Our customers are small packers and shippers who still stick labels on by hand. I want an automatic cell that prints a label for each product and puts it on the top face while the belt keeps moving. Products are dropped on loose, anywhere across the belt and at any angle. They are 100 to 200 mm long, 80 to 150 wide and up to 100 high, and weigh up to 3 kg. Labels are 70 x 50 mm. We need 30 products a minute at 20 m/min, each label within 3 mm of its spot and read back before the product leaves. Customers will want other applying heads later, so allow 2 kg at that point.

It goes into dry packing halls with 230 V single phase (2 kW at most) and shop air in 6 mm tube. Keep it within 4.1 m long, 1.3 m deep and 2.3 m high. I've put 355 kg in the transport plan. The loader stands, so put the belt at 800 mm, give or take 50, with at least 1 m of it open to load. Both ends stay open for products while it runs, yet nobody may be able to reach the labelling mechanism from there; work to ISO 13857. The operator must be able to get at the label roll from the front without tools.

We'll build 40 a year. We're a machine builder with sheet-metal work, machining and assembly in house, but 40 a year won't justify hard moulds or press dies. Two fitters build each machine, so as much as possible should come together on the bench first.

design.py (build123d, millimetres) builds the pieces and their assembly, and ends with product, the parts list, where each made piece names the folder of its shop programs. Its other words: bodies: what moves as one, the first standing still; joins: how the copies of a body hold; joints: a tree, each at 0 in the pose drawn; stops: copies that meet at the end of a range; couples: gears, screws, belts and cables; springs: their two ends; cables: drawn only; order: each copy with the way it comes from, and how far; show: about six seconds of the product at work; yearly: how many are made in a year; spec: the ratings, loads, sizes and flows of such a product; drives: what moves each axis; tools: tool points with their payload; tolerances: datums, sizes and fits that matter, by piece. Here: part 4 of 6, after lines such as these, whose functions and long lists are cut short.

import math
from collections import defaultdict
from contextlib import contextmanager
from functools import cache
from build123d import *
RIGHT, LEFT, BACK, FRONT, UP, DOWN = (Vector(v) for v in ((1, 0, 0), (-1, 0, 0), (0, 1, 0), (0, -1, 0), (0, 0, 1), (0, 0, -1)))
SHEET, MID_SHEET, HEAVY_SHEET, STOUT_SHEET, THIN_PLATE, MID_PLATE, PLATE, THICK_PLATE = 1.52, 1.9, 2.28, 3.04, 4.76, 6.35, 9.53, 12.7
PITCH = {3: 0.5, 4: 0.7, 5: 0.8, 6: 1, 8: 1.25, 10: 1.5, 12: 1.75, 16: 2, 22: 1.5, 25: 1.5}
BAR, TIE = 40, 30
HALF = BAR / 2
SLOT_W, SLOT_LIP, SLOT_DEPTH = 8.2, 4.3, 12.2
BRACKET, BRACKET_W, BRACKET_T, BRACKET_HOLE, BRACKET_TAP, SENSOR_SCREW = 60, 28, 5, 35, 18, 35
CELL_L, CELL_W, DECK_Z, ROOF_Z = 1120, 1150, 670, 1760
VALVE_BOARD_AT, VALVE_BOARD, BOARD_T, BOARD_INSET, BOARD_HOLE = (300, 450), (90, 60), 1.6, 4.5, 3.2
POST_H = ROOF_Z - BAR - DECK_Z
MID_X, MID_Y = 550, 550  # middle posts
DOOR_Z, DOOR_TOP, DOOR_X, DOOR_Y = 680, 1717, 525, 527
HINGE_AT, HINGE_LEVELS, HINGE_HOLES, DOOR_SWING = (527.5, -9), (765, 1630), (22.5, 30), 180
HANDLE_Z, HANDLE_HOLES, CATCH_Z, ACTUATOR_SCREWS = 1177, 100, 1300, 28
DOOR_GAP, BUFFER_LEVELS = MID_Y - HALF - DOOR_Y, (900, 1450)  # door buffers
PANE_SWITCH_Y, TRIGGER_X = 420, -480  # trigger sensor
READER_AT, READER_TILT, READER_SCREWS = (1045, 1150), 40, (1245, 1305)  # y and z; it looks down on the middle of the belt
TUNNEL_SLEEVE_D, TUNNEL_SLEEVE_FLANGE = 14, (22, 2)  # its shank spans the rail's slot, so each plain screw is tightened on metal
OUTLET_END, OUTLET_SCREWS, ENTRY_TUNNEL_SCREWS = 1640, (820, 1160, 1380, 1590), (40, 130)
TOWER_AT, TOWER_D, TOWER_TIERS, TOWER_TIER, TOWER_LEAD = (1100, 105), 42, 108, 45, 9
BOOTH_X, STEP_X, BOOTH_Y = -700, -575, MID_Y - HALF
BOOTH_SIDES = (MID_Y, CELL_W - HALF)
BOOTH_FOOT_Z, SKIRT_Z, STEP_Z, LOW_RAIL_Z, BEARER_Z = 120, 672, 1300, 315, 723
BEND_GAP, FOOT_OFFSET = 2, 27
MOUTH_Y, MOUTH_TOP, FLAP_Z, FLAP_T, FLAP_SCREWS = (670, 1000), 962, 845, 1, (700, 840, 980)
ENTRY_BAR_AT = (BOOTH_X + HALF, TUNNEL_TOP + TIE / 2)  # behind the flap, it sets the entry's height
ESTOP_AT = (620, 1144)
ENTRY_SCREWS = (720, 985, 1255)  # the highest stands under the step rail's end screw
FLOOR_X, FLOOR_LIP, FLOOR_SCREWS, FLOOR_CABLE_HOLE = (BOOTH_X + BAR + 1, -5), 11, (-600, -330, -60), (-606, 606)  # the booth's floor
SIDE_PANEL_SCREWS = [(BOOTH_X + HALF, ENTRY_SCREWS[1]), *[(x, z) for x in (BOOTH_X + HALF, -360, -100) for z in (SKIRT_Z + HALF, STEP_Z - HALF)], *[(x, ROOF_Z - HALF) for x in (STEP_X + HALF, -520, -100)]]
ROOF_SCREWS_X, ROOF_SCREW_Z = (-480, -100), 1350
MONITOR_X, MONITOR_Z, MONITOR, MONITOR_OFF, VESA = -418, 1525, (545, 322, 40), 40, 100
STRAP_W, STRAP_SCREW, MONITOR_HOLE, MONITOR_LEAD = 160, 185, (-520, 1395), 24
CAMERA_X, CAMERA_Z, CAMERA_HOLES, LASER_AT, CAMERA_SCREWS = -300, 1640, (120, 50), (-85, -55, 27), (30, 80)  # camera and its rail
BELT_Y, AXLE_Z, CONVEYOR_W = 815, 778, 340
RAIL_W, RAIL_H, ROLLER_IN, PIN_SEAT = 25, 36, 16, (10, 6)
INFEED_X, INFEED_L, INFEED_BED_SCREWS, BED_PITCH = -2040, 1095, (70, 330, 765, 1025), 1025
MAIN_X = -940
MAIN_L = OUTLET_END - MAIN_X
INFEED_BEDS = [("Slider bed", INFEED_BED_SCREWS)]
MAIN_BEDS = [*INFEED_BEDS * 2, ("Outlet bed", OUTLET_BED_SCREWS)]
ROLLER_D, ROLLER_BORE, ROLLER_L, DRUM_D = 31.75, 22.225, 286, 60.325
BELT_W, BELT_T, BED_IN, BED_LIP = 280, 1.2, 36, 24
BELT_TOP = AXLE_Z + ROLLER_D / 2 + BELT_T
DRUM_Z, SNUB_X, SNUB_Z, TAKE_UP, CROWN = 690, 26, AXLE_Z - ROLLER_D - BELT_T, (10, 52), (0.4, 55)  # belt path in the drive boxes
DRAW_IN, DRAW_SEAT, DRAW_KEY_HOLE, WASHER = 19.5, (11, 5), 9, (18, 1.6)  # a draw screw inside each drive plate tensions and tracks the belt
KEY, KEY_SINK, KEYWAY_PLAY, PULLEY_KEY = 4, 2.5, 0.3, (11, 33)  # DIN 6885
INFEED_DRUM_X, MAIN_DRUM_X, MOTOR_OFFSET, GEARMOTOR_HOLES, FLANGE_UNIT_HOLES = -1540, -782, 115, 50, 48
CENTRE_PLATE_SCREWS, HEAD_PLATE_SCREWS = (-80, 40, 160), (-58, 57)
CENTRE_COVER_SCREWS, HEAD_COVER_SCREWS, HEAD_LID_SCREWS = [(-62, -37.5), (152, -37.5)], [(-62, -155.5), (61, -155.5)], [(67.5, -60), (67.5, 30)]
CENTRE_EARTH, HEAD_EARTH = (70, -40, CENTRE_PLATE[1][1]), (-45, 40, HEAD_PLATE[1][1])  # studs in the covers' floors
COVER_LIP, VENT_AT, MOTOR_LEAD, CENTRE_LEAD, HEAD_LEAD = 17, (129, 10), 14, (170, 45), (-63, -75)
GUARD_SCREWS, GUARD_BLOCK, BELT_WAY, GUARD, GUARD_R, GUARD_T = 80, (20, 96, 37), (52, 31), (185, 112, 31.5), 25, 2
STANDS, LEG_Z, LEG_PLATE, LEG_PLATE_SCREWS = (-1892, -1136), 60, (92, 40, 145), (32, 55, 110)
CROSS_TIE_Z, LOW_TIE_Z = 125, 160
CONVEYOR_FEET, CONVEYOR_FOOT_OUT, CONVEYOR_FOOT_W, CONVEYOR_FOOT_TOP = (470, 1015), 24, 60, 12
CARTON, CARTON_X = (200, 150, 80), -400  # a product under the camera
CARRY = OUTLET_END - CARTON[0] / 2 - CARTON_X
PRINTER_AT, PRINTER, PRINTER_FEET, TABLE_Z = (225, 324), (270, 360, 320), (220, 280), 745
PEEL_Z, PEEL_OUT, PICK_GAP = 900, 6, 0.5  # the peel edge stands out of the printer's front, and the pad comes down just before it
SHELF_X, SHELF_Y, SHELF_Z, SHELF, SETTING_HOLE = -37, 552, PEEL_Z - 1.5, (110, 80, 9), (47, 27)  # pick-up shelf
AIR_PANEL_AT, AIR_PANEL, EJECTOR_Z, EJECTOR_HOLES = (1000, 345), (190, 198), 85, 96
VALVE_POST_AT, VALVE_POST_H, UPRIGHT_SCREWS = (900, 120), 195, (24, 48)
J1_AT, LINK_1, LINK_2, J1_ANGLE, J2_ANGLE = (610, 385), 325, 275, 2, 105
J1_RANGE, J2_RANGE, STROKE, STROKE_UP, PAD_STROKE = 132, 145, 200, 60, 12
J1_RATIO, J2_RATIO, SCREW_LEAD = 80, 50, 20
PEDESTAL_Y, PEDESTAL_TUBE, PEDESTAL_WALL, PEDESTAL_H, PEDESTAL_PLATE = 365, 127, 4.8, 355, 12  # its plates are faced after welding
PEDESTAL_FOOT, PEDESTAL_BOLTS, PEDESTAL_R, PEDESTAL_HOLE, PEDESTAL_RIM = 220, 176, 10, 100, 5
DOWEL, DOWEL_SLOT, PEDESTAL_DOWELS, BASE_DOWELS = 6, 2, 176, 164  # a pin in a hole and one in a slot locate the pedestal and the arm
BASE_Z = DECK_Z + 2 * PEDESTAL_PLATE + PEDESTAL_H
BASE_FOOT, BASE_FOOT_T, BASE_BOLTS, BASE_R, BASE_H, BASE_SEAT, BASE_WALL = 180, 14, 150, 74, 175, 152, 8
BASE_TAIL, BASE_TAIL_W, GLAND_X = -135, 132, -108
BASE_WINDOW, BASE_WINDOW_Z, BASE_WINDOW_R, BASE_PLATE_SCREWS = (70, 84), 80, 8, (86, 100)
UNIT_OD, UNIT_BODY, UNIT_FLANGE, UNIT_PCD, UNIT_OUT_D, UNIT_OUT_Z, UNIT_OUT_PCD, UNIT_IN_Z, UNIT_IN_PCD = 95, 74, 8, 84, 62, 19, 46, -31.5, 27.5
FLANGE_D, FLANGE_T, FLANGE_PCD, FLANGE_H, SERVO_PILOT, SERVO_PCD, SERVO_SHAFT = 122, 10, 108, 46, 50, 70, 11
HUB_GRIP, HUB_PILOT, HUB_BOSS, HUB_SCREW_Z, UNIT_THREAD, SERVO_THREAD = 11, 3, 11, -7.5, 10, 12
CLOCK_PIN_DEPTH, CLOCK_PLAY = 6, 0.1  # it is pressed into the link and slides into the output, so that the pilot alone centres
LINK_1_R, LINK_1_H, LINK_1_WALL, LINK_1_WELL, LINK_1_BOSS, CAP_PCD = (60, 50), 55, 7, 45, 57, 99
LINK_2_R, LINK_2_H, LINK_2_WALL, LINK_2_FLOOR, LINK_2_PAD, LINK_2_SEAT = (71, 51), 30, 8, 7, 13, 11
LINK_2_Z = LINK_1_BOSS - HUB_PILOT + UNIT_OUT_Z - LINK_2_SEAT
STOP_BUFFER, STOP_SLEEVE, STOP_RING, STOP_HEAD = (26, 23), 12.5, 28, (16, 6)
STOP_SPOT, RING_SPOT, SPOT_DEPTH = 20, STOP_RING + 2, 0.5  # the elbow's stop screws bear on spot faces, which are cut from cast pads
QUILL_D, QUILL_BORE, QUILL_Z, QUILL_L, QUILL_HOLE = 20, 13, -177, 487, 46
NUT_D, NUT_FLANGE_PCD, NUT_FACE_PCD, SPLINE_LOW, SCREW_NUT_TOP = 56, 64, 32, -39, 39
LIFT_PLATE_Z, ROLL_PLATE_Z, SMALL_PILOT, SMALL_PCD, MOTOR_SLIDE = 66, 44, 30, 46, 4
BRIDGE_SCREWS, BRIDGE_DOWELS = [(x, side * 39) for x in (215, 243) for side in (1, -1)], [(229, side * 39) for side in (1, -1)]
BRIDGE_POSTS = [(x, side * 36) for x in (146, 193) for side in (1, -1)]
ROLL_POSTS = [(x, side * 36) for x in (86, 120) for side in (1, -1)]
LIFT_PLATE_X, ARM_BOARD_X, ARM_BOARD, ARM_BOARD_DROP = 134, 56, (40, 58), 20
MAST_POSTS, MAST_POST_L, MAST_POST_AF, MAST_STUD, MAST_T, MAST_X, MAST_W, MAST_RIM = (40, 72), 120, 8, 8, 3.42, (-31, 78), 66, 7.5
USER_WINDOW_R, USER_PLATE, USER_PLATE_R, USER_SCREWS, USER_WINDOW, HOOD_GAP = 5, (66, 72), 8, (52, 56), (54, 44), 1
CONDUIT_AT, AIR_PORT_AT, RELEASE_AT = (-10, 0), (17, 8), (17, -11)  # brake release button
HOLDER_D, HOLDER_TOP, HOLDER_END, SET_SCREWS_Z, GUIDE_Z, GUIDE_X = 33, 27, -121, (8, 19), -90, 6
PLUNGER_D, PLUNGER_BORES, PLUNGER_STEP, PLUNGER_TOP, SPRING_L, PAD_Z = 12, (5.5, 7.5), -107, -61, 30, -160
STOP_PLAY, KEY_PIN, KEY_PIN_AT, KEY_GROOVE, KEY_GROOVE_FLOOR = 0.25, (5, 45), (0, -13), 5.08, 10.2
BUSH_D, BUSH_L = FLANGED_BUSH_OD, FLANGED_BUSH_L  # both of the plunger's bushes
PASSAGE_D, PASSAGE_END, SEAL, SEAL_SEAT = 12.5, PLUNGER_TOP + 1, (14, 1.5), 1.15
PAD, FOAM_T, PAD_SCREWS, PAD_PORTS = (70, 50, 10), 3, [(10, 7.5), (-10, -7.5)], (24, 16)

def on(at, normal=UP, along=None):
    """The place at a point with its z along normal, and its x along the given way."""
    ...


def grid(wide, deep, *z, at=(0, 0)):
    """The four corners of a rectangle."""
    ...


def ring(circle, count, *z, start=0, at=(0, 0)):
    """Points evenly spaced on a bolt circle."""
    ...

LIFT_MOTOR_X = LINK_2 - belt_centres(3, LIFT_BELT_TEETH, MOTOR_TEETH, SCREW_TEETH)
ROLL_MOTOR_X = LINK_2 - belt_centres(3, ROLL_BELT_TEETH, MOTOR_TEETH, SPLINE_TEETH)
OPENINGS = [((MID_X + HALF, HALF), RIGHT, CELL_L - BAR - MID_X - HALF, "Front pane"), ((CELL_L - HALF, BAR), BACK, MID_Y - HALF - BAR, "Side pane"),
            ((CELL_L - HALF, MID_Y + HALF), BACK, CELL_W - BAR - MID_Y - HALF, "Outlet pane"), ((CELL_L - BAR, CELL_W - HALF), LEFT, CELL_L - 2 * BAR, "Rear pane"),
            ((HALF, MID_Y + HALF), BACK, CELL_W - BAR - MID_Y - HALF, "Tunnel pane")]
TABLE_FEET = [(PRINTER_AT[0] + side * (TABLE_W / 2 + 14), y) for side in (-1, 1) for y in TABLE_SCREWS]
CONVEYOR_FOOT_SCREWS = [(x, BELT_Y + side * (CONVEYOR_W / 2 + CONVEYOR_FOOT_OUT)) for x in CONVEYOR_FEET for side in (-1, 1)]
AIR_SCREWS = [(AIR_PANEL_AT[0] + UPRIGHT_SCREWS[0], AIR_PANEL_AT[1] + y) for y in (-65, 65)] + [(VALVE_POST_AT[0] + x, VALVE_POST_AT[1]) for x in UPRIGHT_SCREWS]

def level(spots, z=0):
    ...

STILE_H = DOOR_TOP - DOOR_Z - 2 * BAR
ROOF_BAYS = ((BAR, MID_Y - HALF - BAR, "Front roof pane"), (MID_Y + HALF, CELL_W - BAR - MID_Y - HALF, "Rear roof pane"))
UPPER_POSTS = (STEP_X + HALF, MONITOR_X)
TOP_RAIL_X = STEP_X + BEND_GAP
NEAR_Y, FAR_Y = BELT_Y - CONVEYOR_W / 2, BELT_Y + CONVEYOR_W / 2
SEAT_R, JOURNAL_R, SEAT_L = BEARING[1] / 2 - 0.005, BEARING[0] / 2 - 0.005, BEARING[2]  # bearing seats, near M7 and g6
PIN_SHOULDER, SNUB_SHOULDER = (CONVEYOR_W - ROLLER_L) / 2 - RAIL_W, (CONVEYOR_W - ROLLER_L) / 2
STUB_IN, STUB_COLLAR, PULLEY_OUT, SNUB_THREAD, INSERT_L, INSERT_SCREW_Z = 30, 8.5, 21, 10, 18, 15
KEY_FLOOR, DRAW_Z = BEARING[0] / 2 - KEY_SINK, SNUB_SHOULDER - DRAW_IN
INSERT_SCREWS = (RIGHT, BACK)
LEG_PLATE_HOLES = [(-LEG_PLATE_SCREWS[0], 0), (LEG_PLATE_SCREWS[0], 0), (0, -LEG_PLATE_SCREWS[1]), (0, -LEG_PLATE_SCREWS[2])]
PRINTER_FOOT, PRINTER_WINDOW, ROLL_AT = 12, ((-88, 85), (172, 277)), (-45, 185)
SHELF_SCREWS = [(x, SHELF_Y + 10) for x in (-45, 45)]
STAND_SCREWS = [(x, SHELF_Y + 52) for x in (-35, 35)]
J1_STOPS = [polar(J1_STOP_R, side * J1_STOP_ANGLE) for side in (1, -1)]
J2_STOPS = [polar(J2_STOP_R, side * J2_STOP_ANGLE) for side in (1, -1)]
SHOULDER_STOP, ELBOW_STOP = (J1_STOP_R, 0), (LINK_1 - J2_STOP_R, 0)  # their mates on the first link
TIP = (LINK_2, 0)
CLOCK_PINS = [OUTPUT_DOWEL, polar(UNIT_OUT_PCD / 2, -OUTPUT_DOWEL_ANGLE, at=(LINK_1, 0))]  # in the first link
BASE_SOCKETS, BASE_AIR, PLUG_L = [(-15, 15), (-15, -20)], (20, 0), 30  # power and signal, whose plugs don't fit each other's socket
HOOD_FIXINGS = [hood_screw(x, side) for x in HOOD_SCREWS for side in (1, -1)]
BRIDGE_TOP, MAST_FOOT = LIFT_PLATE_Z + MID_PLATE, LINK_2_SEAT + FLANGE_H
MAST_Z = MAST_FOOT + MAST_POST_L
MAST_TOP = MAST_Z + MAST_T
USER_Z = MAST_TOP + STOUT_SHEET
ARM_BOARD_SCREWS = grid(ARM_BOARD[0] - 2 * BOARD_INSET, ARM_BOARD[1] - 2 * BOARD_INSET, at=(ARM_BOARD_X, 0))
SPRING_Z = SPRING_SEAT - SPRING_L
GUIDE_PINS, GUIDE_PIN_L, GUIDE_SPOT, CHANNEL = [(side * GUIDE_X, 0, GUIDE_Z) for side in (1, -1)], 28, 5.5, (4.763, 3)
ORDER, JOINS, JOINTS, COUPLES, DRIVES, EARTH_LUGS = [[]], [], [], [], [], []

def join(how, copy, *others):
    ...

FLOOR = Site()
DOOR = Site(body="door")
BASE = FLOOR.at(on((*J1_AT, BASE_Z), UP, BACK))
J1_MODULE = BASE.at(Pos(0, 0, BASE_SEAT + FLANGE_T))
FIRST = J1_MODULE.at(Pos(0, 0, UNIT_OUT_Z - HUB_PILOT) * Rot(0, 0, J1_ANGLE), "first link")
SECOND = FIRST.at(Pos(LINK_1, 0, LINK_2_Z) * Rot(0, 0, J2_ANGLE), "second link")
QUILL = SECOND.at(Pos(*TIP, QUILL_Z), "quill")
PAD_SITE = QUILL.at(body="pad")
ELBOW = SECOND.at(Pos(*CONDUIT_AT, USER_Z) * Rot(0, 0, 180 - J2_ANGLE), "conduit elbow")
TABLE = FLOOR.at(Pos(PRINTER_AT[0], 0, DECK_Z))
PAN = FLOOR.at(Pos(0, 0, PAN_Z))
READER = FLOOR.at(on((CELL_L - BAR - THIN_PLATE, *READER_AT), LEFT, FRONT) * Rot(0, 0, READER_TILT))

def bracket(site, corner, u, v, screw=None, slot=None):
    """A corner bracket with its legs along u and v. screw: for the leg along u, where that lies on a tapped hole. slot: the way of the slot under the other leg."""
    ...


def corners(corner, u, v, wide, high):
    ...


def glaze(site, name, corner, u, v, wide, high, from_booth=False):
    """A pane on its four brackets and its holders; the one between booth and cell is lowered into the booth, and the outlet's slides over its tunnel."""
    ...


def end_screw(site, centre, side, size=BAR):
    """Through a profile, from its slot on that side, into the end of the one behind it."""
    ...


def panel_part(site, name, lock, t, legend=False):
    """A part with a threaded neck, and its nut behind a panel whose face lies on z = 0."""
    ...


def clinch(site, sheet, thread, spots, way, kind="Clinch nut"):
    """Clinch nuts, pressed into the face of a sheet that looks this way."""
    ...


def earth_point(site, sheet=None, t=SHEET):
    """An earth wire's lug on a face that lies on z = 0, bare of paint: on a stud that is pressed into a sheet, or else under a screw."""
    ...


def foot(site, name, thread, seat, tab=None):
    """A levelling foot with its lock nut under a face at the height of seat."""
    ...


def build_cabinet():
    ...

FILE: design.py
def roller(name, x, z, pin, way_in):
    """A roller with a bearing and a pin in each end."""
    site = FLOOR.at(on((x, BELT_Y, z), BACK, RIGHT), name)
    site.joint(name, "hinge", "frame")
    with FLOOR.aside(way_in, CONVEYOR_W):
        tube = site.put("Roller", Pos(0, 0, -ROLLER_L / 2), UP)
        for way in (UP, DOWN):
            end = site.at(on(way * (ROLLER_L / 2), way, RIGHT))
            fixed = end.at(body="frame")
            join("press", end.step([end.copy("Roller bearing outer ring", Pos(0, 0, -SEAT_L)), fixed.copy("Roller bearing inner ring", Pos(0, 0, -SEAT_L))], UP, 20)[0], tube)
            fixed.put(pin, Pos(), UP, 20)
    return tube


def lipped(name, place, screws, inside, way, travel, stud=None, kind="Clinch nut"):
    """A channel with clinch nuts in both lips, whose inner faces lie so far from its middle."""
    with FLOOR.aside(way, travel):
        channel = FLOOR.put(name, place, UP)
        for side in (1, -1):
            clinch(FLOOR.at(place), channel, 4, [(x, side * inside, z) for x, z in screws], FRONT * side, kind)
        if stud:
            earth_point(FLOOR.at(place * Pos(*stud) * Pos(0, 0, MID_SHEET)), channel, MID_SHEET)


def build_conveyor(name, x0, length, beds, drum_x, plates, covers, rail_screws, motor_side, motor_way, lead):
    faces = {-1: NEAR_Y, 1: FAR_Y}
    ends = (x0 + ROLLER_IN, x0 + length - ROLLER_IN)
    bed_screws = [x0 + k * BED_PITCH + x for k, (_, screws) in enumerate(beds) for x in screws]
    drive = FLOOR.at(on((drum_x, faces[motor_side], DRUM_Z), BACK * motor_side, motor_way))
    motor, drum = drive.at(Pos(MOTOR_OFFSET, 0, 0), f"{name} motor"), drive.at(body=f"{name} drum")
    motor.joint(motor.body, "hinge", "frame", UP * motor_side)
    drum.joint(drum.body, "hinge", "frame", UP * motor_side)
    inserts, case = {side: FLOOR.at(on((drum_x, y, DRUM_Z), FRONT * side, DOWN) * Rot(0, 0, -45), drum.body) for side, y in faces.items()}, []

    def rail(side):
        FLOOR.put(f"{name.title()} rail", on((x0, faces[side], AXLE_Z), RIGHT, DOWN * side), BACK * side)
        FLOOR.screws("Cap screw M4x20", [(x, faces[side] - side * SLOT_DEPTH, AXLE_Z) for x in (*ends, *bed_screws)], BACK * side)

    def plate(side):
        out, slots = BACK * side, [((drum_x + x, faces[side], AXLE_Z), BACK * side, RIGHT) for x in rail_screws]
        inside = FLOOR.at(on((drum_x, faces[side], DRUM_Z), -out, RIGHT))
        FLOOR.nuts(slots)
        with FLOOR.aside(out, 180):
            cheek = FLOOR.put(plates[side], on((drum_x, faces[side] + MID_PLATE * (side > 0), DRUM_Z), FRONT, RIGHT), out)
            inside.step([inside.copy("Drum bearing housing"), inserts[side].copy("Drum bearing insert")], UP, 20)
            inside.screws("Cap screw M6x12", ring(FLANGE_UNIT_HOLES, 2, 5.5), UP)
            if side == motor_side:
                join("snap", FLOOR.put("Motor lead grommet", on((drum_x + lead[0], faces[side] + side * MID_PLATE, DRUM_Z + lead[1]), out), out), cheek)
                case.extend(motor.step([motor.at(body="frame").copy("Belt gearmotor"), motor.copy("Belt gearmotor shaft")], DOWN, 50))
                motor.at(body="frame").screws("Cap screw M5x16", grid(GEARMOTOR_HOLES, GEARMOTOR_HOLES, MID_PLATE), UP)
        FLOOR.slot_screws("Thread lock screw M6x16", slots, MID_PLATE)

    with FLOOR.aside(UP, 400):
        for k, (bed, screws) in enumerate(beds):
            lipped(bed, Pos(x0 + k * BED_PITCH, BELT_Y, AXLE_Z), [(x, 0) for x in screws], CONVEYOR_W / 2 - RAIL_W - SHEET, UP, 40, kind="Hardened clinch nut")  # harder than the stainless bed
        rail(-1)
        rollers = [(f"{name} {end} roller", roller(f"{name} {end} roller", x, AXLE_Z, "Roller pin", BACK)) for end, x in zip(("tail", "head"), ends)]
        rail(1)
        plate(-1)
        with FLOOR.aside(BACK, CONVEYOR_W + 60):
            barrel = drum.put("Drum", on((0, 0, -SNUB_SHOULDER), DOWN), UP)
            stub = drum.put("Drive stub", Pos(0, 0, -SNUB_SHOULDER), UP)
            join("press", barrel, stub, drum.put("Idle stub", on((0, 0, -SNUB_SHOULDER - ROLLER_L), DOWN), DOWN))
        snubs = [(f"{name} snub {k}", roller(f"{name} snub {k}", drum_x + x, SNUB_Z, pin, RIGHT * x + DOWN * 2)) for k, x, pin in ((1, -SNUB_X, "Snub pin"), (2, SNUB_X, "Tension pin"))]
        plate(1)
        for side, y in faces.items():
            for way in INSERT_SCREWS:
                inserts[side].screws("Set screw M4x4", [way * (JOURNAL_R + 4) + UP * INSERT_SCREW_Z], way)
            out, clamps = BACK * side, [Vector(drum_x + x, y + side * MID_PLATE, SNUB_Z) for x in (-SNUB_X, SNUB_X)]
            FLOOR.put_all("Large washer", [on(spot, out) for spot in clamps], out, 15)
            FLOOR.screws("Thread lock screw M6x16", [spot + out * WASHER[1] for spot in clamps], out)
            FLOOR.screws("Draw screw M6x90", [(drum_x - SNUB_X - DRAW_SEAT[1], y - side * DRAW_IN, SNUB_Z)], LEFT)
        belt = FLOOR.wrap(f"{name.title()} belt", on((x0, BELT_Y, AXLE_Z), FRONT, RIGHT))  # it is threaded open and spliced in place
        for cover, screws, way, stud in covers:
            lipped(cover, Pos(drum_x, BELT_Y, DRUM_Z), screws, CONVEYOR_W / 2 - MID_SHEET, way, 260, stud)
            for side in faces:
                FLOOR.screws("Button screw M4x12", [(drum_x + x, faces[side] + side * MID_PLATE, DRUM_Z + z) for x, z in screws], BACK * side)
        for site, shaft in ((drum, stub), (motor, case[1])):
            join("press", site.put("Pulley key", Pos(), RIGHT, 10), shaft)
        pulleys = [pulley(site, "Drum pulley", MID_PLATE + PULLEY_OUT, -13, KEY_FLOOR + KEY) for site in (drum, motor)]
        COUPLES.append({"follows": drum.body, "drive": motor.body, "between": pulleys, "belt": drive.wrap("Drum belt", Pos(0, 0, MID_PLATE + PULLEY_OUT))})
        guard = drive.at(Pos(MOTOR_OFFSET / 2, 0, MID_PLATE))
        guard.put("Guard block", Pos(), UP, 50)
        guard.put("Belt guard", Pos(0, 0, GUARD_BLOCK[2]), UP)
        guard.screws("Cap screw M5x45", ring(GUARD_SCREWS, 2, GUARD_BLOCK[2] + GUARD_T, start=90), UP)
    COUPLES.extend({"follows": joint, "drive": drum.body, "between": [tube, barrel], "belt": belt} for joint, tube in rollers)
    COUPLES.extend({"follows": joint, "drive": drum.body, "between": [tube, barrel], "belt": belt, "crossed": True} for joint, tube in snubs)
    DRIVES.append({"joint": motor.body, "by": case, "rated": 7, "peak": 18, "speed": 720, "brake": False})


def pulley(site, name, z, screw_z, flat):
    """A pulley on a motor's or drum's shaft, with its set screw on the flat or the key."""
    copy = site.put(name, Pos(0, 0, z), UP)
    site.screws("Set screw M4x6", [(flat + 6, 0, z + screw_z)], RIGHT)
    return copy


def raise_guard_posts():
    spots = [(MID_X, HALF), (CELL_L - HALF, HALF), (CELL_L - HALF, MID_Y), (CELL_L - HALF, CELL_W - HALF), (HALF, CELL_W - HALF), (HALF, MID_Y)]
    FLOOR.put_all("Guard post", [Pos(x, y, DECK_Z) for x, y in spots], UP)
    for corner, way, wide, _ in OPENINGS:
        for spot, u, v in corners((*corner, DECK_Z), way, UP, wide, POST_H)[:2]:
            bracket(FLOOR, spot, u, v, "Cap screw M6x16")


def build_booth_frame():
    post, top = BOOTH_X + HALF, ROOF_Z - HALF
    with FLOOR.aside(LEFT, 100):
        FLOOR.put("Booth cross rail", on((post, BOOTH_SIDES[0] + HALF, BEARER_Z), BACK, RIGHT), UP)
        for y, out in zip(BOOTH_SIDES, (FRONT, BACK)):
            FLOOR.put("Booth post", Pos(post, y, BOOTH_FOOT_Z), out)
            end_screw(FLOOR, (post, y, BEARER_Z), out)
            FLOOR.put("Foot plate", Pos(post, y, BOOTH_FOOT_Z), DOWN)
            FLOOR.screws("Cap screw M8x25", [(post, y, BOOTH_FOOT_Z - PLATE)], DOWN)
            foot(FLOOR.at(Pos(post + FOOT_OFFSET, y, 0)), "Booth foot", 12, BOOTH_FOOT_Z - PLATE)
            for name, z in (("Booth skirt rail", SKIRT_Z + HALF), ("Booth step rail", STEP_Z - HALF)):
                FLOOR.put(name, on((post + HALF, y, z), RIGHT, BACK), RIGHT)
                end_screw(FLOOR, (post, y, z), LEFT)
            FLOOR.put("Booth low rail", on((post + HALF, y, LOW_RAIL_Z), RIGHT, BACK), RIGHT)
            bracket(FLOOR, (post + HALF, y, LOW_RAIL_Z - HALF), RIGHT, DOWN)
            FLOOR.put_all("Booth upper post", [Pos(x, y, STEP_Z) for x in UPPER_POSTS], UP)
            FLOOR.put("Booth top rail", on((TOP_RAIL_X, y, top), RIGHT, BACK), UP)
            for x in UPPER_POSTS:
                end_screw(FLOOR, (x, y, STEP_Z - HALF), DOWN)
                end_screw(FLOOR, (x, y, top), UP)
    for y in BOOTH_SIDES:
        for way in (UP, DOWN):
            bracket(FLOOR, Vector(-SHEET, y, LOW_RAIL_Z) + way * HALF, way, LEFT, "Cap screw M6x20")
        for z, way in ((SKIRT_Z + BAR, UP), (STEP_Z - BAR, DOWN), (ROOF_Z - BAR, DOWN)):
            bracket(FLOOR, (0, y, z), LEFT, way)


def set_main_conveyor():
    covers = [("Head drive cover", HEAD_COVER_SCREWS, DOWN, HEAD_EARTH), ("Head drive lid", HEAD_LID_SCREWS, RIGHT, None)]
    build_conveyor("main", MAIN_X, MAIN_L, MAIN_BEDS, MAIN_DRUM_X, {-1: "Head drive motor plate", 1: "Head drive rear plate"}, covers, HEAD_PLATE_SCREWS, -1, DOWN, HEAD_LEAD)
    FLOOR.by_way(UP * (ROOF_Z - DRUM_Z + 200))
    for y, out in ((NEAR_Y, FRONT), (FAR_Y, BACK)):
        bracket(FLOOR, (BOOTH_X + HALF, y, BEARER_Z + HALF), out, UP, slot=RIGHT)
        for x in CONVEYOR_FEET:
            FLOOR.fix("Conveyor foot", on((x, y, DECK_Z), UP, out), [((x, y, AXLE_Z), out, RIGHT)], "Button screw M6x12", HEAVY_SHEET)
    FLOOR.screws("Button screw M6x12", level(CONVEYOR_FOOT_SCREWS, DECK_Z + HEAVY_SHEET), UP)
    FLOOR.fix("Trigger sensor", on((TRIGGER_X, FAR_Y, AXLE_Z), BACK, LEFT), [((TRIGGER_X, FAR_Y, AXLE_Z), BACK, RIGHT)], "Cap screw M6x16", BRACKET_T)
    carton = FLOOR.at(Pos(CARTON_X, BELT_Y, BELT_TOP), "carton")
    carton.put("Carton", Pos(), UP)
    carton.joint("carry", "slide", "frame", RIGHT, range=[0, CARRY], loose=True)  # the belt carries it by friction


def set_infeed():
    legs = ((NEAR_Y + HALF, FRONT), (FAR_Y - HALF, BACK))

    def stand(x, tabs):
        with FLOOR.aside(LEFT, 100):
            FLOOR.put("Cross tie", on((x, NEAR_Y + BAR, CROSS_TIE_Z), BACK, RIGHT), UP)
            for (y, out), tab in zip(legs, tabs):
                FLOOR.put("Leg", on((x, y, LEG_Z), UP, UP.cross(out)), out)
                end_screw(FLOOR, (x, y, CROSS_TIE_Z), out)
                foot(FLOOR.at(Pos(x, y, 0)), "Leg foot", 12, LEG_Z, tab)

    for (y, out), post, stub in zip(legs, BOOTH_SIDES, ("Front tie stub", "Rear tie stub")):
        x = BOOTH_X - TIE / 2
        FLOOR.fix(stub, on(Vector(x, post, LOW_TIE_Z) + out * HALF, -out, RIGHT), [((BOOTH_X, post, LOW_TIE_Z), LEFT, UP)], "Cap screw M6x30", TIE - SLOT_DEPTH * TIE / BAR)
        FLOOR.put("Low tie", on((STANDS[1] + HALF, y, LOW_TIE_Z), RIGHT, BACK), LEFT)
        end_screw(FLOOR, (x, y, LOW_TIE_Z), RIGHT, TIE)
    stand(STANDS[1], (5, 205))
    for y, _ in legs:
        end_screw(FLOOR, (STANDS[1], y, LOW_TIE_Z), LEFT)
    covers = [("Centre drive cover", CENTRE_COVER_SCREWS, DOWN, CENTRE_EARTH)]
    build_conveyor("infeed", INFEED_X, INFEED_L, INFEED_BEDS, INFEED_DRUM_X, {-1: "Centre drive front plate", 1: "Centre drive motor plate"}, covers, CENTRE_PLATE_SCREWS, 1, RIGHT, CENTRE_LEAD)
    stand(STANDS[0], (0, 0))
    ORDER[-1][-1]["travel"] = 300
    for x in STANDS:
        for y, out in ((NEAR_Y, FRONT), (FAR_Y, BACK)):
            slots = [((x + across, y, AXLE_Z + down), out, UP if down else RIGHT) for across, down in LEG_PLATE_HOLES]
            FLOOR.fix("Leg plate", on((x, y, AXLE_Z), out, UP.cross(out)), slots, "Button screw M6x12", HEAVY_SHEET)


def drive_module(axis, site, output, ratio, way):
    """A servo motor and a strain wave unit on one flange. site: the unit's seat, with z toward its output."""
    rotor = site.at(body=f"{axis} rotor")
    with site.aside(way, 160):
        _, disc, wave = site.step([site.copy(f"{axis} reducer housing"), output.copy(f"{axis} reducer output"), rotor.copy(f"{axis} wave generator")], UP, 40)
        rotor.put("Input hub", Pos(0, 0, UNIT_IN_Z), DOWN)
        rotor.screws("Cap screw M3x8", ring(UNIT_IN_PCD, 6, UNIT_IN_Z - 4), DOWN)
        site.put("Motor flange", Pos(), DOWN, 60)
        site.screws("Cap screw M3x16", ring(UNIT_PCD, 12, UNIT_FLANGE, start=15), UP)
        with site.aside(DOWN, 50):
            face = Pos(0, 0, -FLANGE_H)
            case, _, shaft = site.step([site.copy("Joint motor", face), site.copy("Joint motor encoder", face), rotor.copy("Joint motor shaft", face)], DOWN, 40)
            join("press", rotor.put("Motor key", face, RIGHT, 10), shaft)
        site.screws("Cap screw M5x16", ring(SERVO_PCD, 4, -FLANGE_H - 6, start=45), DOWN)
        rotor.put("Set screw M4x6", on((0, SERVO_SHAFT / 2 + 6, UNIT_IN_Z + HUB_SCREW_Z), BACK), BACK, 60)
    rotor.joint(rotor.body, "hinge", site.body, way)
    COUPLES.append({"follows": rotor.body, "drive": axis, "ratio": -ratio, "between": [wave, disc], "unit": True})
    return [case, shaft]


def small_motor(name, x, z, plate, belt_z):
    """A quill motor that stands shaft down on a plate of that thickness, with its pulley."""
    site = SECOND.at(on((x, 0, z), DOWN, RIGHT))
    rotor = site.at(body=name.lower())
    parts = site.step([site.copy(name), rotor.copy(f"{name} shaft")], DOWN, 40)
    site.screws("Cap screw M4x12", ring(SMALL_PCD, 4, plate, start=45), UP)
    rotor.joint(rotor.body, "hinge", SECOND.body, DOWN)
    return parts, pulley(rotor, "Motor pulley", z - belt_z, -10, 3.5)


def build_tool():
    with QUILL.aside(DOWN, 50):
        with QUILL.aside(DOWN, 40):
            PAD_SITE.dowels("Dowel pin 5x45", PAD_SITE.put("Plunger", Pos(), UP), level([KEY_PIN_AT], PAD_Z + 5), UP, 5)
            pad = PAD_SITE.put("Vacuum pad", Pos(0, 0, PAD_Z - PAD[2]), DOWN)
            PAD_SITE.screws("Cap screw M4x12", level(PAD_SCREWS, PAD_Z + 5), UP)
            join("glue", PAD_SITE.put("Pad foam", Pos(0, 0, PAD_Z - PAD[2] - FOAM_T), DOWN), pad)
        QUILL.put("Pad spring", Pos(0, 0, SPRING_Z), UP, 100)
        with QUILL.aside(UP, 80):
            holder = QUILL.put("Tool holder", Pos(), UP)
            join("press", holder, QUILL.put("Plunger bush", Pos(0, 0, PLUNGER_TOP - BUSH_L), DOWN, 80), QUILL.put("Flanged bush", on((0, 0, HOLDER_END), DOWN), DOWN, 20))
        QUILL.put("Quill seal", Pos(0, 0, -SEAL_SEAT / 2), UP, 35)
        guides = QUILL.put_all("Dowel pin 4x28", [on((x, -GUIDE_PIN_L / 2, z), BACK) for x, _, z in GUIDE_PINS], FRONT, 40)
        join("press", holder, *guides)
    QUILL.screws("Set screw M5x6", [(15, 0, z) for z in SET_SCREWS_Z], RIGHT)
    PAD_SITE.at(Pos(0, 0, HOLDER_END)).joint("pad", "slide", QUILL.body, range=[0, PAD_STROKE])
    return guides[0]


def build_second_link():
    spline, screw = SECOND.at(Pos(*TIP, LINK_2_SEAT), "spline nut"), SECOND.at(Pos(*TIP, BRIDGE_TOP), "screw nut")
    roll_z, lift_z = LINK_2_SEAT + 17.5, BRIDGE_TOP - 18.5
    link = SECOND.put("Second link", Pos(), UP)
    motor = drive_module("J2", SECOND.at(on((0, 0, LINK_2_SEAT), DOWN, RIGHT)), FIRST.at(on((LINK_1, 0, LINK_2_Z + LINK_2_SEAT), DOWN, RIGHT)), J2_RATIO, DOWN)
    SECOND.screws("Cap screw M5x20", ring(FLANGE_PCD, 6, LINK_2_SEAT + FLANGE_T, start=30), UP)
    SECOND.put_all("Stop screw", [on(spot, DOWN) for spot in level(J2_STOPS, SPOT_DEPTH)], DOWN)

    fixed = spline.at(body=SECOND.body)
    spline.step([fixed.copy("Spline nut housing"), spline.copy("Spline nut")], UP, 70)
    fixed.screws("Cap screw M4x16", ring(NUT_FLANGE_PCD, 6, 6), UP)
    wheel = spline.put("Spline pulley", Pos(0, 0, roll_z - LINK_2_SEAT), UP)
    spline.screws("Cap screw M4x20", ring(NUT_FACE_PCD, 6, roll_z - LINK_2_SEAT + 6.5), UP)
    SECOND.put_all("Motor spacer", [Pos(*spot, LINK_2_SEAT) for spot in ROLL_POSTS], UP)
    with SECOND.aside(UP, 140):
        SECOND.put("Roll motor plate", Pos(0, 0, ROLL_PLATE_Z), UP)
        roll_motor, small = small_motor("Roll motor", ROLL_MOTOR_X, ROLL_PLATE_Z + THIN_PLATE, THIN_PLATE, roll_z)
    SECOND.screws("Cap screw M5x45", level(ROLL_POSTS, ROLL_PLATE_Z + THIN_PLATE), UP)
    COUPLES.append({"follows": "roll motor", "drive": "J4", "between": [small, wheel], "belt": SECOND.wrap("Roll belt", Pos(ROLL_MOTOR_X, 0, roll_z))})

    SECOND.dowels("Dowel pin 4x16", link, level(BRIDGE_DOWELS, LINK_2_SEAT), UP, 8)
    with SECOND.aside(UP, 360):
        fixed = screw.at(body=SECOND.body)
        SECOND.put("Nut bridge", Pos(0, 0, LINK_2_SEAT), UP)
        _, ball_nut, quill = screw.step([fixed.copy("Screw nut housing"), screw.copy("Screw nut"), QUILL.copy("Quill")], UP, 270)
        fixed.screws("Cap screw M4x16", ring(NUT_FLANGE_PCD, 6, 6), UP)
        wheel = screw.put("Screw pulley", Pos(0, 0, lift_z - BRIDGE_TOP), DOWN, 260)
        screw.screws("Cap screw M4x20", ring(NUT_FACE_PCD, 6, lift_z - BRIDGE_TOP - 6.5), DOWN)
    SECOND.screws("Cap screw M5x70", level(BRIDGE_SCREWS, BRIDGE_TOP), UP)
    SECOND.put_all("Bridge spacer", [Pos(*spot, LINK_2_SEAT) for spot in BRIDGE_POSTS], UP)
    with SECOND.aside(UP, 140):
        SECOND.put("Lift motor plate", Pos(0, 0, LIFT_PLATE_Z), UP)
        lift_motor, small = small_motor("Lift motor", LIFT_MOTOR_X, BRIDGE_TOP, MID_PLATE, lift_z)
    SECOND.screws("Cap screw M5x70", level(BRIDGE_POSTS, BRIDGE_TOP), UP)
    COUPLES.append({"follows": "screw nut", "drive": "J3", "ratio": 360 / SCREW_LEAD, "between": [ball_nut, quill], "unit": True})  # it also turns with J4
    # The belt is hung round the screw's pulley before the bridge goes on
    COUPLES.append({"follows": "lift motor", "drive": "screw nut", "between": [small, wheel], "belt": SECOND.wrap("Lift belt", Pos(LIFT_MOTOR_X, 0, lift_z))})
    SECOND.put_all("Mast post", [Pos(spot) for spot in grid(*MAST_POSTS, MAST_FOOT)], UP)
    with SECOND.aside(UP, 40):
        mast = SECOND.put("Cable mast", Pos(0, 0, MAST_Z), UP)
        join("press", mast, *SECOND.put_all("Standoff M3x20", [on((*spot, MAST_TOP), DOWN) for spot in ARM_BOARD_SCREWS], UP))
        SECOND.put("Arm board", Pos(ARM_BOARD_X, 0, MAST_TOP - ARM_BOARD_DROP - BOARD_T), DOWN)
        SECOND.screws("Cap screw M3x8", level(ARM_BOARD_SCREWS, MAST_TOP - ARM_BOARD_DROP - BOARD_T), DOWN)
    SECOND.screws("Countersunk screw M5x12", grid(*MAST_POSTS, MAST_TOP), UP)
    upper, lower = BRIDGE_TOP + SCREW_NUT_TOP + STROKE - STROKE_UP + 1, LINK_2_SEAT + SPLINE_LOW - STROKE_UP - 13
    join("clamp", quill, QUILL.put("Stop collar", Pos(0, 0, upper - QUILL_Z), UP, 80), QUILL.put("Stop collar", Pos(0, 0, lower - QUILL_Z), DOWN, 110))

    with SECOND.aside(UP, 40):
        SECOND.put("User plate", Pos(0, 0, MAST_TOP), UP)
        fitting = SECOND.at(Pos(*CONDUIT_AT, USER_Z) * Rot(0, 0, 90))
        fitting.step([fitting.copy("Conduit swivel"), ELBOW.copy("Conduit elbow")], UP, 40)
        fitting.put("Socket nut", on((0, 0, -STOUT_SHEET), DOWN, RIGHT), DOWN, 25)
        panel_part(SECOND.at(Pos(*AIR_PORT_AT, USER_Z)), "Air bulkhead", "Bulkhead nut", STOUT_SHEET)
        panel_part(SECOND.at(Pos(*RELEASE_AT, USER_Z)), "Brake release button", "Button nut", STOUT_SHEET)
    SECOND.screws("Button screw M3x8", grid(*USER_SCREWS, USER_Z), UP)
    SECOND.put("Hood", Pos(), UP, 310)  # the harness is threaded through its window, and plugged into the motors and the board, before it goes on
    for spot, normal in HOOD_FIXINGS:
        SECOND.put("Hood washer", on(spot, normal), normal, 15)
        SECOND.screws("Button screw M4x10", [spot + normal], normal)
    QUILL.put("Quill swivel", Pos(0, 0, QUILL_L), UP)

    SECOND.joint("J2", "hinge", FIRST.body, range=[-J2_RANGE - J2_ANGLE, J2_RANGE - J2_ANGLE])
    ELBOW.joint("swivel", "hinge", SECOND.body)  # the conduit keeps it turned toward the shoulder
    spline.joint("J4", "hinge", SECOND.body, range=[-360, 360])
    screw.joint("screw nut", "hinge", SECOND.body)
    spline.at(body=QUILL.body).joint("J3", "slide", spline.body, range=[STROKE_UP - STROKE, STROKE_UP])
    DRIVES.extend([{"joint": "J2", "by": motor, "rated": 22, "peak": 56, "speed": 660, "brake": False},
                   {"joint": "J3", "by": lift_motor, "rated": 130, "peak": 390, "speed": 1100, "brake": True, "with": "J4"},
                   {"joint": "J4", "by": roll_motor, "rated": 3.4, "peak": 10, "speed": 2000, "brake": False}])

def buffered_stops(site, spots, way):
    site.put_all("Stop buffer", [on(spot, way) for spot in spots], way)
    site.screws("Cap screw M10x25", [Vector(spot) + way * STOP_SLEEVE for spot in spots], way)


def build_arm():
    stand = FLOOR.at(Pos(J1_AT[0], PEDESTAL_Y, DECK_Z))
    stand.dowels("Dowel pin 6x20", "Deck-1", ring(PEDESTAL_DOWELS, 2, 0), UP, 12)
    with stand.aside(UP, 40):
        sole, column = stand.put("Pedestal foot", Pos(), UP), stand.put("Pedestal column", Pos(0, 0, PEDESTAL_PLATE), UP)
        join("weld", column, sole, top := FLOOR.put("Pedestal top", Pos(*J1_AT, BASE_Z - PEDESTAL_PLATE), UP))
    stand.screws("Cap screw M8x25", grid(PEDESTAL_BOLTS, PEDESTAL_BOLTS, PEDESTAL_PLATE), UP)

    BASE.dowels("Dowel pin 6x20", top, ring(BASE_DOWELS, 2, 0, start=90), UP, 11)
    BASE.put("Arm base", Pos(), UP)
    BASE.screws("Cap screw M8x25", grid(BASE_BOLTS, BASE_BOLTS, BASE_FOOT_T), UP)
    motor = drive_module("J1", J1_MODULE, FIRST.at(Pos(0, 0, HUB_PILOT - UNIT_OUT_Z)), J1_RATIO, UP)
    J1_MODULE.screws("Cap screw M5x20", ring(FLANGE_PCD, 6, 0, start=30), UP)
    buffered_stops(BASE, level(J1_STOPS, BASE_SEAT), UP)
    BASE.put("Conduit gland", Pos(GLAND_X, 0, BASE_SEAT), UP)
    with REAR.aside(UP, 40):
        REAR.put("Connector plate", Pos(0, 0, -MID_SHEET), UP)
        for spot, socket, lock in zip(BASE_SOCKETS, ("Arm power socket", "Arm socket"), ("Socket nut", "Gland nut")):
            panel_part(REAR.at(Pos(*spot)), socket, lock, MID_SHEET)
        panel_part(REAR.at(Pos(*BASE_AIR)), "Air bulkhead", "Bulkhead nut", MID_SHEET)
    REAR.screws("Button screw M4x8", grid(*BASE_PLATE_SCREWS, 0), UP)

    with FIRST.aside(UP, 40):
        link = FIRST.put("First link", Pos(), UP)
        for spot, z, normal in zip(CLOCK_PINS, (HUB_PILOT, LINK_1_BOSS - HUB_PILOT), (DOWN, UP)):
            FIRST.dowels("Dowel pin 4x10", link, [(*spot, z)], normal, CLOCK_PIN_DEPTH)
        buffered_stops(FIRST, [(*SHOULDER_STOP, 0)], DOWN)
        stop = Pos(*ELBOW_STOP, LINK_1_H - SPOT_DEPTH)
        join("press", FIRST.put("Stop screw", stop, UP), FIRST.put("Stop ring", stop, UP))
    FIRST.screws("Cap screw M4x16", ring(UNIT_OUT_PCD, 8, HUB_PILOT + HUB_GRIP), UP)
    FIRST.put("Shoulder cap", Pos(0, 0, LINK_1_H), UP)
    FIRST.screws("Button screw M3x8", ring(CAP_PCD, 3, LINK_1_H + SHEET), UP)
    # The ranges are the arm's own. In the cell, the controller's safely limited position and speed keep the arm off the printer, the tunnels and the panes.
    # Hands are kept from it by the fixed guards alone, wherever it stands and however far it runs on
    FIRST.joint("J1", "hinge", "frame", range=[-J1_RANGE - J1_ANGLE, J1_RANGE - J1_ANGLE])
    DRIVES.append({"joint": "J1", "by": motor, "rated": 34, "peak": 74, "speed": 420, "brake": False})
    with SECOND.aside(UP, 260):
        build_second_link()
    FIRST.screws("Cap screw M4x16", ring(UNIT_OUT_PCD, 8, LINK_1_BOSS - HUB_PILOT - HUB_GRIP, at=(LINK_1, 0)), DOWN)
    FIRST.by_way(DOWN * 80, RIGHT * 520)


REAR = BASE.at(on((BASE_TAIL - MID_SHEET, 0, BASE_WINDOW_Z), LEFT, FRONT))


def set_printer_and_air():
    high = TABLE_Z - DECK_Z
    with TABLE.aside(UP, 420):
        printer, shelf = TABLE.at(Pos(0, PRINTER_AT[1], high)), TABLE.at(Pos(SHELF_X, 0, high))
        clinch(shelf, TABLE.put("Printer table", Pos(), UP), 5, level(STAND_SCREWS, -HEAVY_SHEET), DOWN)
        with shelf.aside(UP, 40):
            shelf.put("Shelf stand", Pos(), UP)
            shelf.put("Label shelf", Pos(0, SHELF_Y, SHELF_Z - TABLE_Z), UP)
            shelf.screws("Button screw M4x10", level(SHELF_SCREWS, SHELF_Z - TABLE_Z - SHELF[2] - HEAVY_SHEET), DOWN)
        shelf.screws("Thread lock screw M5x8", level(STAND_SCREWS, HEAVY_SHEET), UP)
        parts = [printer.copy(name) for name in ("Printer case", "Printer front", "Printer window", "Print engine")]
        printer.step([*parts, printer.copy("Label roll", on((SHELF_X + 40, *ROLL_AT), LEFT))], UP, 200)
        printer.screws("Button screw M6x12", grid(*PRINTER_FEET, -HEAVY_SHEET), DOWN)
    FLOOR.screws("Button screw M6x12", level(TABLE_FEET, DECK_Z + HEAVY_SHEET), UP)
    FLOOR.put("Air panel", Pos(*AIR_PANEL_AT, DECK_Z), UP)
    FLOOR.put("Valve post", Pos(*VALVE_POST_AT, DECK_Z), UP)
    FLOOR.screws("Button screw M6x16", level(AIR_SCREWS, DECK_Z + MID_PLATE), UP)
    for name, spot, z, screws in (("Vacuum ejector", AIR_PANEL_AT, EJECTOR_Z, ring(EJECTOR_HOLES, 2, 2)), ("Air regulator", VALVE_POST_AT, VALVE_POST_H - 60, [(0, 0, 2), (0, -20, 2)])):
        site = FLOOR.at(on((*spot, DECK_Z + z), LEFT, FRONT))
        site.put(name, Pos(), UP)
        site.screws("Thread lock screw M5x8", screws, UP)


def on_slot(name, spot, normal, along, site=FLOOR, apart=2 * SENSOR_SCREW):
    """A piece that is held by two screws in one slot."""
    site.fix(name, on(spot, normal, along), [(Vector(spot) + along * s, normal, along) for s in (-apart / 2, apart / 2)], "Cap screw M6x16", BRACKET_T)


def rail_slots(places):
    return [((x, y, AXLE_Z), out, RIGHT) for y, out in ((NEAR_Y, FRONT), (FAR_Y, BACK)) for x in places]


def screw_tunnel(places):
    for spot, out, _ in rail_slots(places):
        FLOOR.put("Tunnel sleeve", on(Vector(spot) + out * THIN_PLATE, out), out, 15)
    FLOOR.slot_screws("Button screw M6x16", rail_slots(places), THIN_PLATE + TUNNEL_SLEEVE_FLANGE[1])


def close_guard():
    for name, places in (("Entry tunnel", ENTRY_TUNNEL_SCREWS), ("Outlet tunnel", OUTLET_SCREWS)):
        FLOOR.nuts(rail_slots(places))
        FLOOR.put(name, Pos(0, BELT_Y, AXLE_Z), UP, 60)
        screw_tunnel([x for x in places if x < CELL_L])
    top = ROOF_Z - HALF
    sides = FLOOR.put_all("Roof side rail", [on((x, BAR, top), BACK, RIGHT) for x in (HALF, CELL_L - HALF)], UP, 60)
    join("press", FLOOR.put("Tower lead sleeve", Pos(*TOWER_AT, ROOF_Z - SLOT_DEPTH), UP), sides[1])
    rails = FLOOR.put_all("Roof front rail", [on((0, y, top), RIGHT, BACK) for y in (HALF, CELL_W - HALF)], UP, 60)
    FLOOR.put("Roof cross rail", on((BAR, MID_Y, top), RIGHT, BACK), UP, 60)
    for corner, way, wide, _ in OPENINGS:
        for spot, u, v in corners((*corner, DECK_Z), way, UP, wide, POST_H)[2:]:
            bracket(FLOOR, spot, u, v)
    for y, wide, _ in ROOF_BAYS:
        for spot, u, v in corners((BAR, y, top), RIGHT, BACK, CELL_L - 2 * BAR, wide):
            bracket(FLOOR, spot, u, v)
    for rail, x, y, out in ((rails[0], 0, HALF, LEFT), (rails[0], CELL_L, HALF, RIGHT), (rails[1], CELL_L, CELL_W - HALF, RIGHT)):
        join("press", FLOOR.put("End cap", on((x, y, top), out, BACK), out), rail)
    on_slot("Door interlock", (BAR, MID_Y, CATCH_Z), RIGHT, UP)
    join("snap", "Guard post-6", *FLOOR.put_all("Door buffer", [on((HALF, MID_Y - HALF, z), FRONT, UP) for z in BUFFER_LEVELS], FRONT, 20))
    on_slot("Pane interlock", (CELL_L - HALF, PANE_SWITCH_Y, ROOF_Z - BAR), DOWN, BACK)
    slots = [((CELL_L - BAR, CELL_W - HALF, z), LEFT, UP) for z in READER_SCREWS]
    FLOOR.fix("Reader bracket", on((CELL_L - BAR - THIN_PLATE, 0, 0), RIGHT, BACK), slots, "Thread lock screw M6x16", THIN_PLATE)
    READER.put("Code reader", Pos(), UP)
    READER.screws("Cap screw M6x12", ring(2 * SENSOR_SCREW, 2, BRACKET_T), UP)
    for corner, way, wide, name in OPENINGS:
        glaze(FLOOR, name, (*corner, DECK_Z), way, UP, wide, POST_H, corner[0] == HALF)
    screw_tunnel([x for x in OUTLET_SCREWS if x > CELL_L])
    join("glue", FLOOR.put("Pane tag", on((CELL_L - HALF + BRACKET_W / 2, PANE_SWITCH_Y, ROOF_Z - 2 * BAR), LEFT), LEFT), "Side pane-1")
    for y, wide, name in ROOF_BAYS:
        glaze(FLOOR, name, (BAR, y, top), RIGHT, BACK, CELL_L - 2 * BAR, wide)
    tower = FLOOR.at(on((*TOWER_AT, ROOF_Z), UP, BACK))
    slots = [(spot, UP, RIGHT) for spot in ring(2 * SENSOR_SCREW, 2, 0)]
    tower.nuts(slots)
    tiers = [tower.copy(name, Pos(0, 0, TOWER_TIERS + k * TOWER_TIER)) for k, name in enumerate(("Green lamp", "Amber lamp", "Red lamp", "Tower buzzer"))]
    tower.step([tower.copy("Tower base"), *tiers], UP, 40)
    tower.slot_screws("Cap screw M6x16", slots, BRACKET_T)


def hang_door():
    sill, levels = DOOR_Z + BAR, (DOOR_Z + HALF, DOOR_TOP - HALF)
    leaves = (("Door front pane", (BAR, HALF, sill), RIGHT, DOOR_X - 2 * BAR), ("Door side pane", (HALF, DOOR_Y - BAR, sill), FRONT, DOOR_Y - 2 * BAR))
    with DOOR.aside(LEFT + FRONT * 20, 560):
        DOOR.put("Door stile", Pos(HALF, HALF, sill), UP)
        for rail, z in zip(DOOR.put_all("Door side rail", [on((HALF, 0, z), BACK, RIGHT) for z in levels], LEFT, 60), levels):
            join("press", DOOR.put("End cap", on((HALF, 0, z), FRONT, RIGHT), FRONT), rail)
        DOOR.put_all("Door front rail", [on((BAR, HALF, z), RIGHT, BACK) for z in levels], FRONT, 60)
        DOOR.put("Door stile", Pos(DOOR_X - HALF, HALF, sill), FRONT, 60)
        DOOR.put("Door stile", Pos(HALF, DOOR_Y - HALF, sill), LEFT, 60)
        for name, corner, way, wide in leaves:
            for spot, u, v in corners(corner, way, UP, wide, STILE_H):
                bracket(DOOR, spot, u, v)
            glaze(DOOR, name, corner, way, UP, wide, STILE_H)
        on_slot("Door handle", (0, DOOR_Y - HALF, HANDLE_Z), LEFT, UP, DOOR, HANDLE_HOLES)
        on_slot("Door actuator", (BAR, DOOR_Y - HALF, CATCH_Z + 53), RIGHT, UP, DOOR, ACTUATOR_SCREWS)
    for z in HINGE_LEVELS:
        slots = [[((HINGE_AT[0] + side * HINGE_HOLES[0], 0, z + up), FRONT, UP) for up in (-HINGE_HOLES[1], HINGE_HOLES[1])] for side in (1, -1)]
        for site, spots in zip((FLOOR, DOOR), slots):
            site.nuts(spots)
        FLOOR.step([FLOOR.copy("Hinge fixed leaf", Pos(*HINGE_AT, z)), DOOR.copy("Hinge door leaf", Pos(*HINGE_AT, z))], FRONT, 40)
        for site, spots in zip((FLOOR, DOOR), slots):
            site.slot_screws("Thread lock screw M6x16", spots, THIN_PLATE)
    DOOR.at(Pos(*HINGE_AT, HINGE_LEVELS[0])).joint("door", "hinge", "frame", range=[0, DOOR_SWING], holds_by="hand")


def close_booth():
    FLOOR.put("Booth cross rail", on((CAMERA_X, BOOTH_SIDES[0] + HALF, ROOF_Z - HALF), BACK, RIGHT), UP, 60)
    FLOOR.put("Entry bar", on((ENTRY_BAR_AT[0], BOOTH_SIDES[0] + HALF, ENTRY_BAR_AT[1]), BACK, RIGHT), LEFT, 60)
    for y, out in zip(BOOTH_SIDES, (FRONT, BACK)):
        for x, z in ((CAMERA_X, ROOF_Z - HALF), ENTRY_BAR_AT):
            end_screw(FLOOR, (x, y, z), out)
    camera = FLOOR.at(Pos(CAMERA_X, BELT_Y + LASER_AT[2], CAMERA_Z))
    slots = [((0, y, ROOF_Z - BAR - CAMERA_Z), DOWN, BACK) for y in CAMERA_SCREWS]
    camera.nuts(slots)
    with camera.aside(DOWN, 80):
        camera.put("Camera plate", Pos(), BACK)
        camera.put("3D camera", on((0, 0, 0), FRONT, RIGHT), FRONT)
        camera.screws("Cap screw M5x12", [(x, THIN_PLATE, z) for x, z in grid(*CAMERA_HOLES)], BACK)
    camera.slot_screws("Thread lock screw M6x16", slots, THIN_PLATE)
    slots = [((x, y, SKIRT_Z), DOWN, RIGHT) for x in FLOOR_SCREWS for y in BOOTH_SIDES]
    floor = FLOOR.fix("Booth floor", Pos(0, 0, SKIRT_Z - MID_SHEET), slots, "Button screw M6x12", MID_SHEET, travel=60)
    join("snap", FLOOR.put("Floor grommet", Pos(*FLOOR_CABLE_HOLE, SKIRT_Z - MID_SHEET), UP), floor)

    slots = [((BOOTH_X, y, z), LEFT, UP) for y in BOOTH_SIDES for z in ENTRY_SCREWS]
    FLOOR.nuts(slots)
    with FLOOR.aside(UP, 660):
        FLOOR.put("Entry panel", Pos(BOOTH_X, 0, 0), UP)
        FLOOR.put("Entry flap", on((BOOTH_X, 0, 0), RIGHT, BACK), RIGHT)
        FLOOR.put("Flap clamp", on((BOOTH_X + FLAP_T, 0, 0), RIGHT, BACK), RIGHT)
        FLOOR.screws("Button screw M4x8", [(BOOTH_X - SHEET, y, MOUTH_TOP + 12) for y in FLAP_SCREWS], LEFT)
        panel_part(FLOOR.at(on((BOOTH_X - SHEET, *ESTOP_AT), LEFT, FRONT)), "Emergency stop button", "Contact block", SHEET, True)
    FLOOR.slot_screws("Button screw M6x12", slots, SHEET)
    slots = [((x, y, ROOF_Z), UP, RIGHT) for x in ROOF_SCREWS_X for y in BOOTH_SIDES] + [((STEP_X, y, ROOF_SCREW_Z), LEFT, UP) for y in BOOTH_SIDES]
    FLOOR.fix("Booth roof", Pos(STEP_X, 0, 0), slots, "Button screw M6x12", SHEET, UP, 480)

    strap = [((MONITOR_X, BOOTH_Y, MONITOR_Z + z), FRONT, UP) for z in (-STRAP_SCREW, STRAP_SCREW)]
    FLOOR.nuts(strap)
    for y, origin, out, grommet in ((BOOTH_Y, BOOTH_Y, FRONT, "Monitor lead grommet"), (CELL_W, CELL_W + SHEET, BACK, "Blanking grommet")):
        slots = [((x, y, z), out, UP if x == BOOTH_X + HALF else RIGHT) for x, z in SIDE_PANEL_SCREWS]
        panel = FLOOR.fix("Booth side panel", on((0, origin, 0), FRONT, RIGHT), slots, "Button screw M6x12", SHEET, out if y > BOOTH_Y else LEFT + FRONT * 0.1, 40)
        join("snap", FLOOR.put(grommet, on(Vector(MONITOR_HOLE[0], y, MONITOR_HOLE[1]) + out * SHEET, out), out), panel)
    monitor = FLOOR.at(on((MONITOR_X, BOOTH_Y - SHEET, MONITOR_Z), FRONT, RIGHT))
    with monitor.aside(UP, 40):
        back = MONITOR_OFF - SHEET
        monitor.put("Monitor strap", Pos(), UP)
        monitor.step([monitor.copy(name, Pos(0, 0, back)) for name in ("Monitor", "Monitor screen")], UP, 40)
        monitor.screws("Button screw M4x10", grid(VESA, VESA, back - MID_SHEET), DOWN)
    FLOOR.slot_screws("Button screw M6x12", strap, SHEET + MID_SHEET)


build_cabinet()
raise_guard_posts()
build_booth_frame()
set_main_conveyor()
set_infeed()
set_printer_and_air()
build_arm()
GUIDE_PIN = build_tool()
close_guard()
hang_door()
close_booth()


# ---------------------------------------------------------------- The product

STEEL, SHEET_STEEL, ALUMINIUM, EXTRUDED, CAST = "mild steel S235", "steel DC01", "aluminium 6061-T6", "aluminium 6063-T6", "aluminium A356"
WHITE, ARM_WHITE, SILVER, CHARCOAL, ANODISED, BRONZE = "#d9dad9 paint", "#dcdcd8 paint", "#c9c9c7 paint", "#2b2b2d paint", "anodised aluminium", "#8a5a3c clear"
CASTOR = "swivel castor with plate 100 x 85, polyurethane tyre 100 x 32, 150 kg"
HINGE = "aluminium hinge 100 x 76 for profile"
TOWER = "signal tower 42 mm, three LED tiers and buzzer, 24 V 5 W"
SCREEN = "24 inch touch monitor, 24 V 25 W, VESA 100"
FLANGE_UNIT = "oval flange bearing unit KFL001, bore 12"
GEARMOTOR = "AC servo gearmotor 100 W with encoder, 25 to 1, 7 N m, 120 rpm"
LABEL_PRINTER = "thermal transfer label printer 4 inch with peeler and label roll, 230 V 150 W"
J1_REDUCER = f"strain wave reducer, hollow unit 20, {J1_RATIO} to 1, 34 N m, with crossed roller output bearing"
J2_REDUCER = f"strain wave reducer, hollow unit 20, {J2_RATIO} to 1, 25 N m, with crossed roller output bearing"
JOINT_MOTOR = "AC servo motor 200 W, 0.64 N m, 6000 rpm, 60 mm frame, 17 bit batteryless absolute encoder"
LIFT_MOTOR = "AC servo motor 100 W, 0.32 N m, 6000 rpm, with holding brake 0.32 N m 24 V and 17 bit batteryless absolute encoder"
ROLL_MOTOR = "AC servo gearmotor 100 W with planetary head 5 to 1, 1.5 N m, 17 bit batteryless absolute encoder"
BALL_SCREW = f"hollow ball screw spline shaft 20 x {SCREW_LEAD} with rotary ball screw nut on angular contact bearings"
SPLINE = "rotary ball spline nut 20 on angular contact bearings"
SWIVEL = "swivelling right-angle conduit fitting M25 x 1.5, bore 20"


def made(material, finish, **more):
    return {"material": material, "finish": finish, **more}


def bought(name, material, finish, grams, threads=None, **more):
    return {"bought": name, "material": material, "finish": finish, "grams": grams, **({"threads": threads} if threads else {}), **more}


def tapped(d, depth, spots, way, pitch=None, male=False):
    return [{"male": male, "d": d, "pitch": pitch or PITCH[d], "from": list(Vector(spot)), "to": list(Vector(spot) + way * depth)} for spot in spots]


def pane_threads(x):
    return [thread for way in (UP, DOWN) for thread in tapped(5, BRACKET_W / 2, [Vector(x, BRACKET_TAP) - way * (BRACKET_W / 2)], way)]


def threaded(d, length, spot, way, pitch=None):
    return tapped(d, length, [spot], way, pitch, True)


def close_fits(band, face, *seats, more=()):
    """Pilots, press and bearing seats, held to a band about their size as drawn. more: features that are held to a place."""
    return {"datums": [list(face), list(seats[0])], "features": [*({"at": list(seat), "size": band} for seat in seats), *more]}


def reach(x, y, turn=0):
    """The values of J1, J2 and J4 that put the pad over a point, square to the belt or turned by so much."""
    dx, dy = x - J1_AT[0], y - J1_AT[1]
    elbow = math.acos((dx**2 + dy**2 - LINK_1**2 - LINK_2**2) / (2 * LINK_1 * LINK_2))
    shoulder = math.degrees(math.atan2(dy, dx) - math.atan2(LINK_2 * math.sin(elbow), LINK_1 + LINK_2 * math.cos(elbow)))
    bend = round(math.degrees(elbow) - J2_ANGLE, 2)
    return {"J1": round(shoulder - 90 - J1_ANGLE, 2), "J2": bend, "swivel": -bend, "J4": round(180 + turn - shoulder - math.degrees(elbow), 2)}


def belts(travel):
    """Both belts and the carton, moved on by so many mm."""
    turn = round(math.degrees(travel / (DRUM_D / 2 + BELT_T / 2)))
    return {"carry": travel, "main motor": turn, "infeed motor": turn}


PAD_FACE = PAD_SITE.point(0, 0, PAD_Z - PAD[2] - FOAM_T)
LABEL_AT = (PRINTER_AT[0] + SHELF_X, PRINTER_AT[1] + PRINTER[1] / 2 + PEEL_OUT + PICK_GAP + PAD[1] / 2)
PICK, NEAR_PICK, TOUCH = reach(*LABEL_AT), reach(LABEL_AT[0], LABEL_AT[1] + 70), round(BELT_TOP + CARTON[2] - PAD_FACE[2], 1)

BLACK, GREY, BLUE, YELLOW, EARTH, AIR, ORANGE = "black rubber", "light grey rubber", "#2050a0 rubber", "#e8c020 rubber", "#58b020 rubber", "#58a8e0 plastic", "#e08a1c plastic"
CABLES = []


def run(d, corners, site):
    """A way that runs straight between corners, and takes each with a radius of four diameters, or what there is room for."""
    corners = [Vector(p) for p in corners]
    ways = [(b - a).normalized() for a, b in zip(corners, corners[1:])]
    wanted = [0, *(4 * d * math.tan(math.radians(u.get_angle(v)) / 2) for u, v in zip(ways, ways[1:])), 0]
    room = [min(1, ((b - a).length - 0.5) / (s + t + 1e-9)) for a, b, s, t in zip(corners, corners[1:], wanted, wanted[1:])]
    points = [(corners[0], ways[0])]
    for k in range(1, len(ways)):
        back = wanted[k] * min(room[k - 1], room[k])
        points += [(corners[k] - ways[k - 1] * back, ways[k - 1]), (corners[k] + ways[k] * back, ways[k])] * (back > 0.2)
    return [(site, spot, way) for spot, way in [*points, (corners[-1], ways[-1])]]


def cable(d, finish, *corners, site=FLOOR):
    slack_cable(d, finish, *run(d, corners, site))
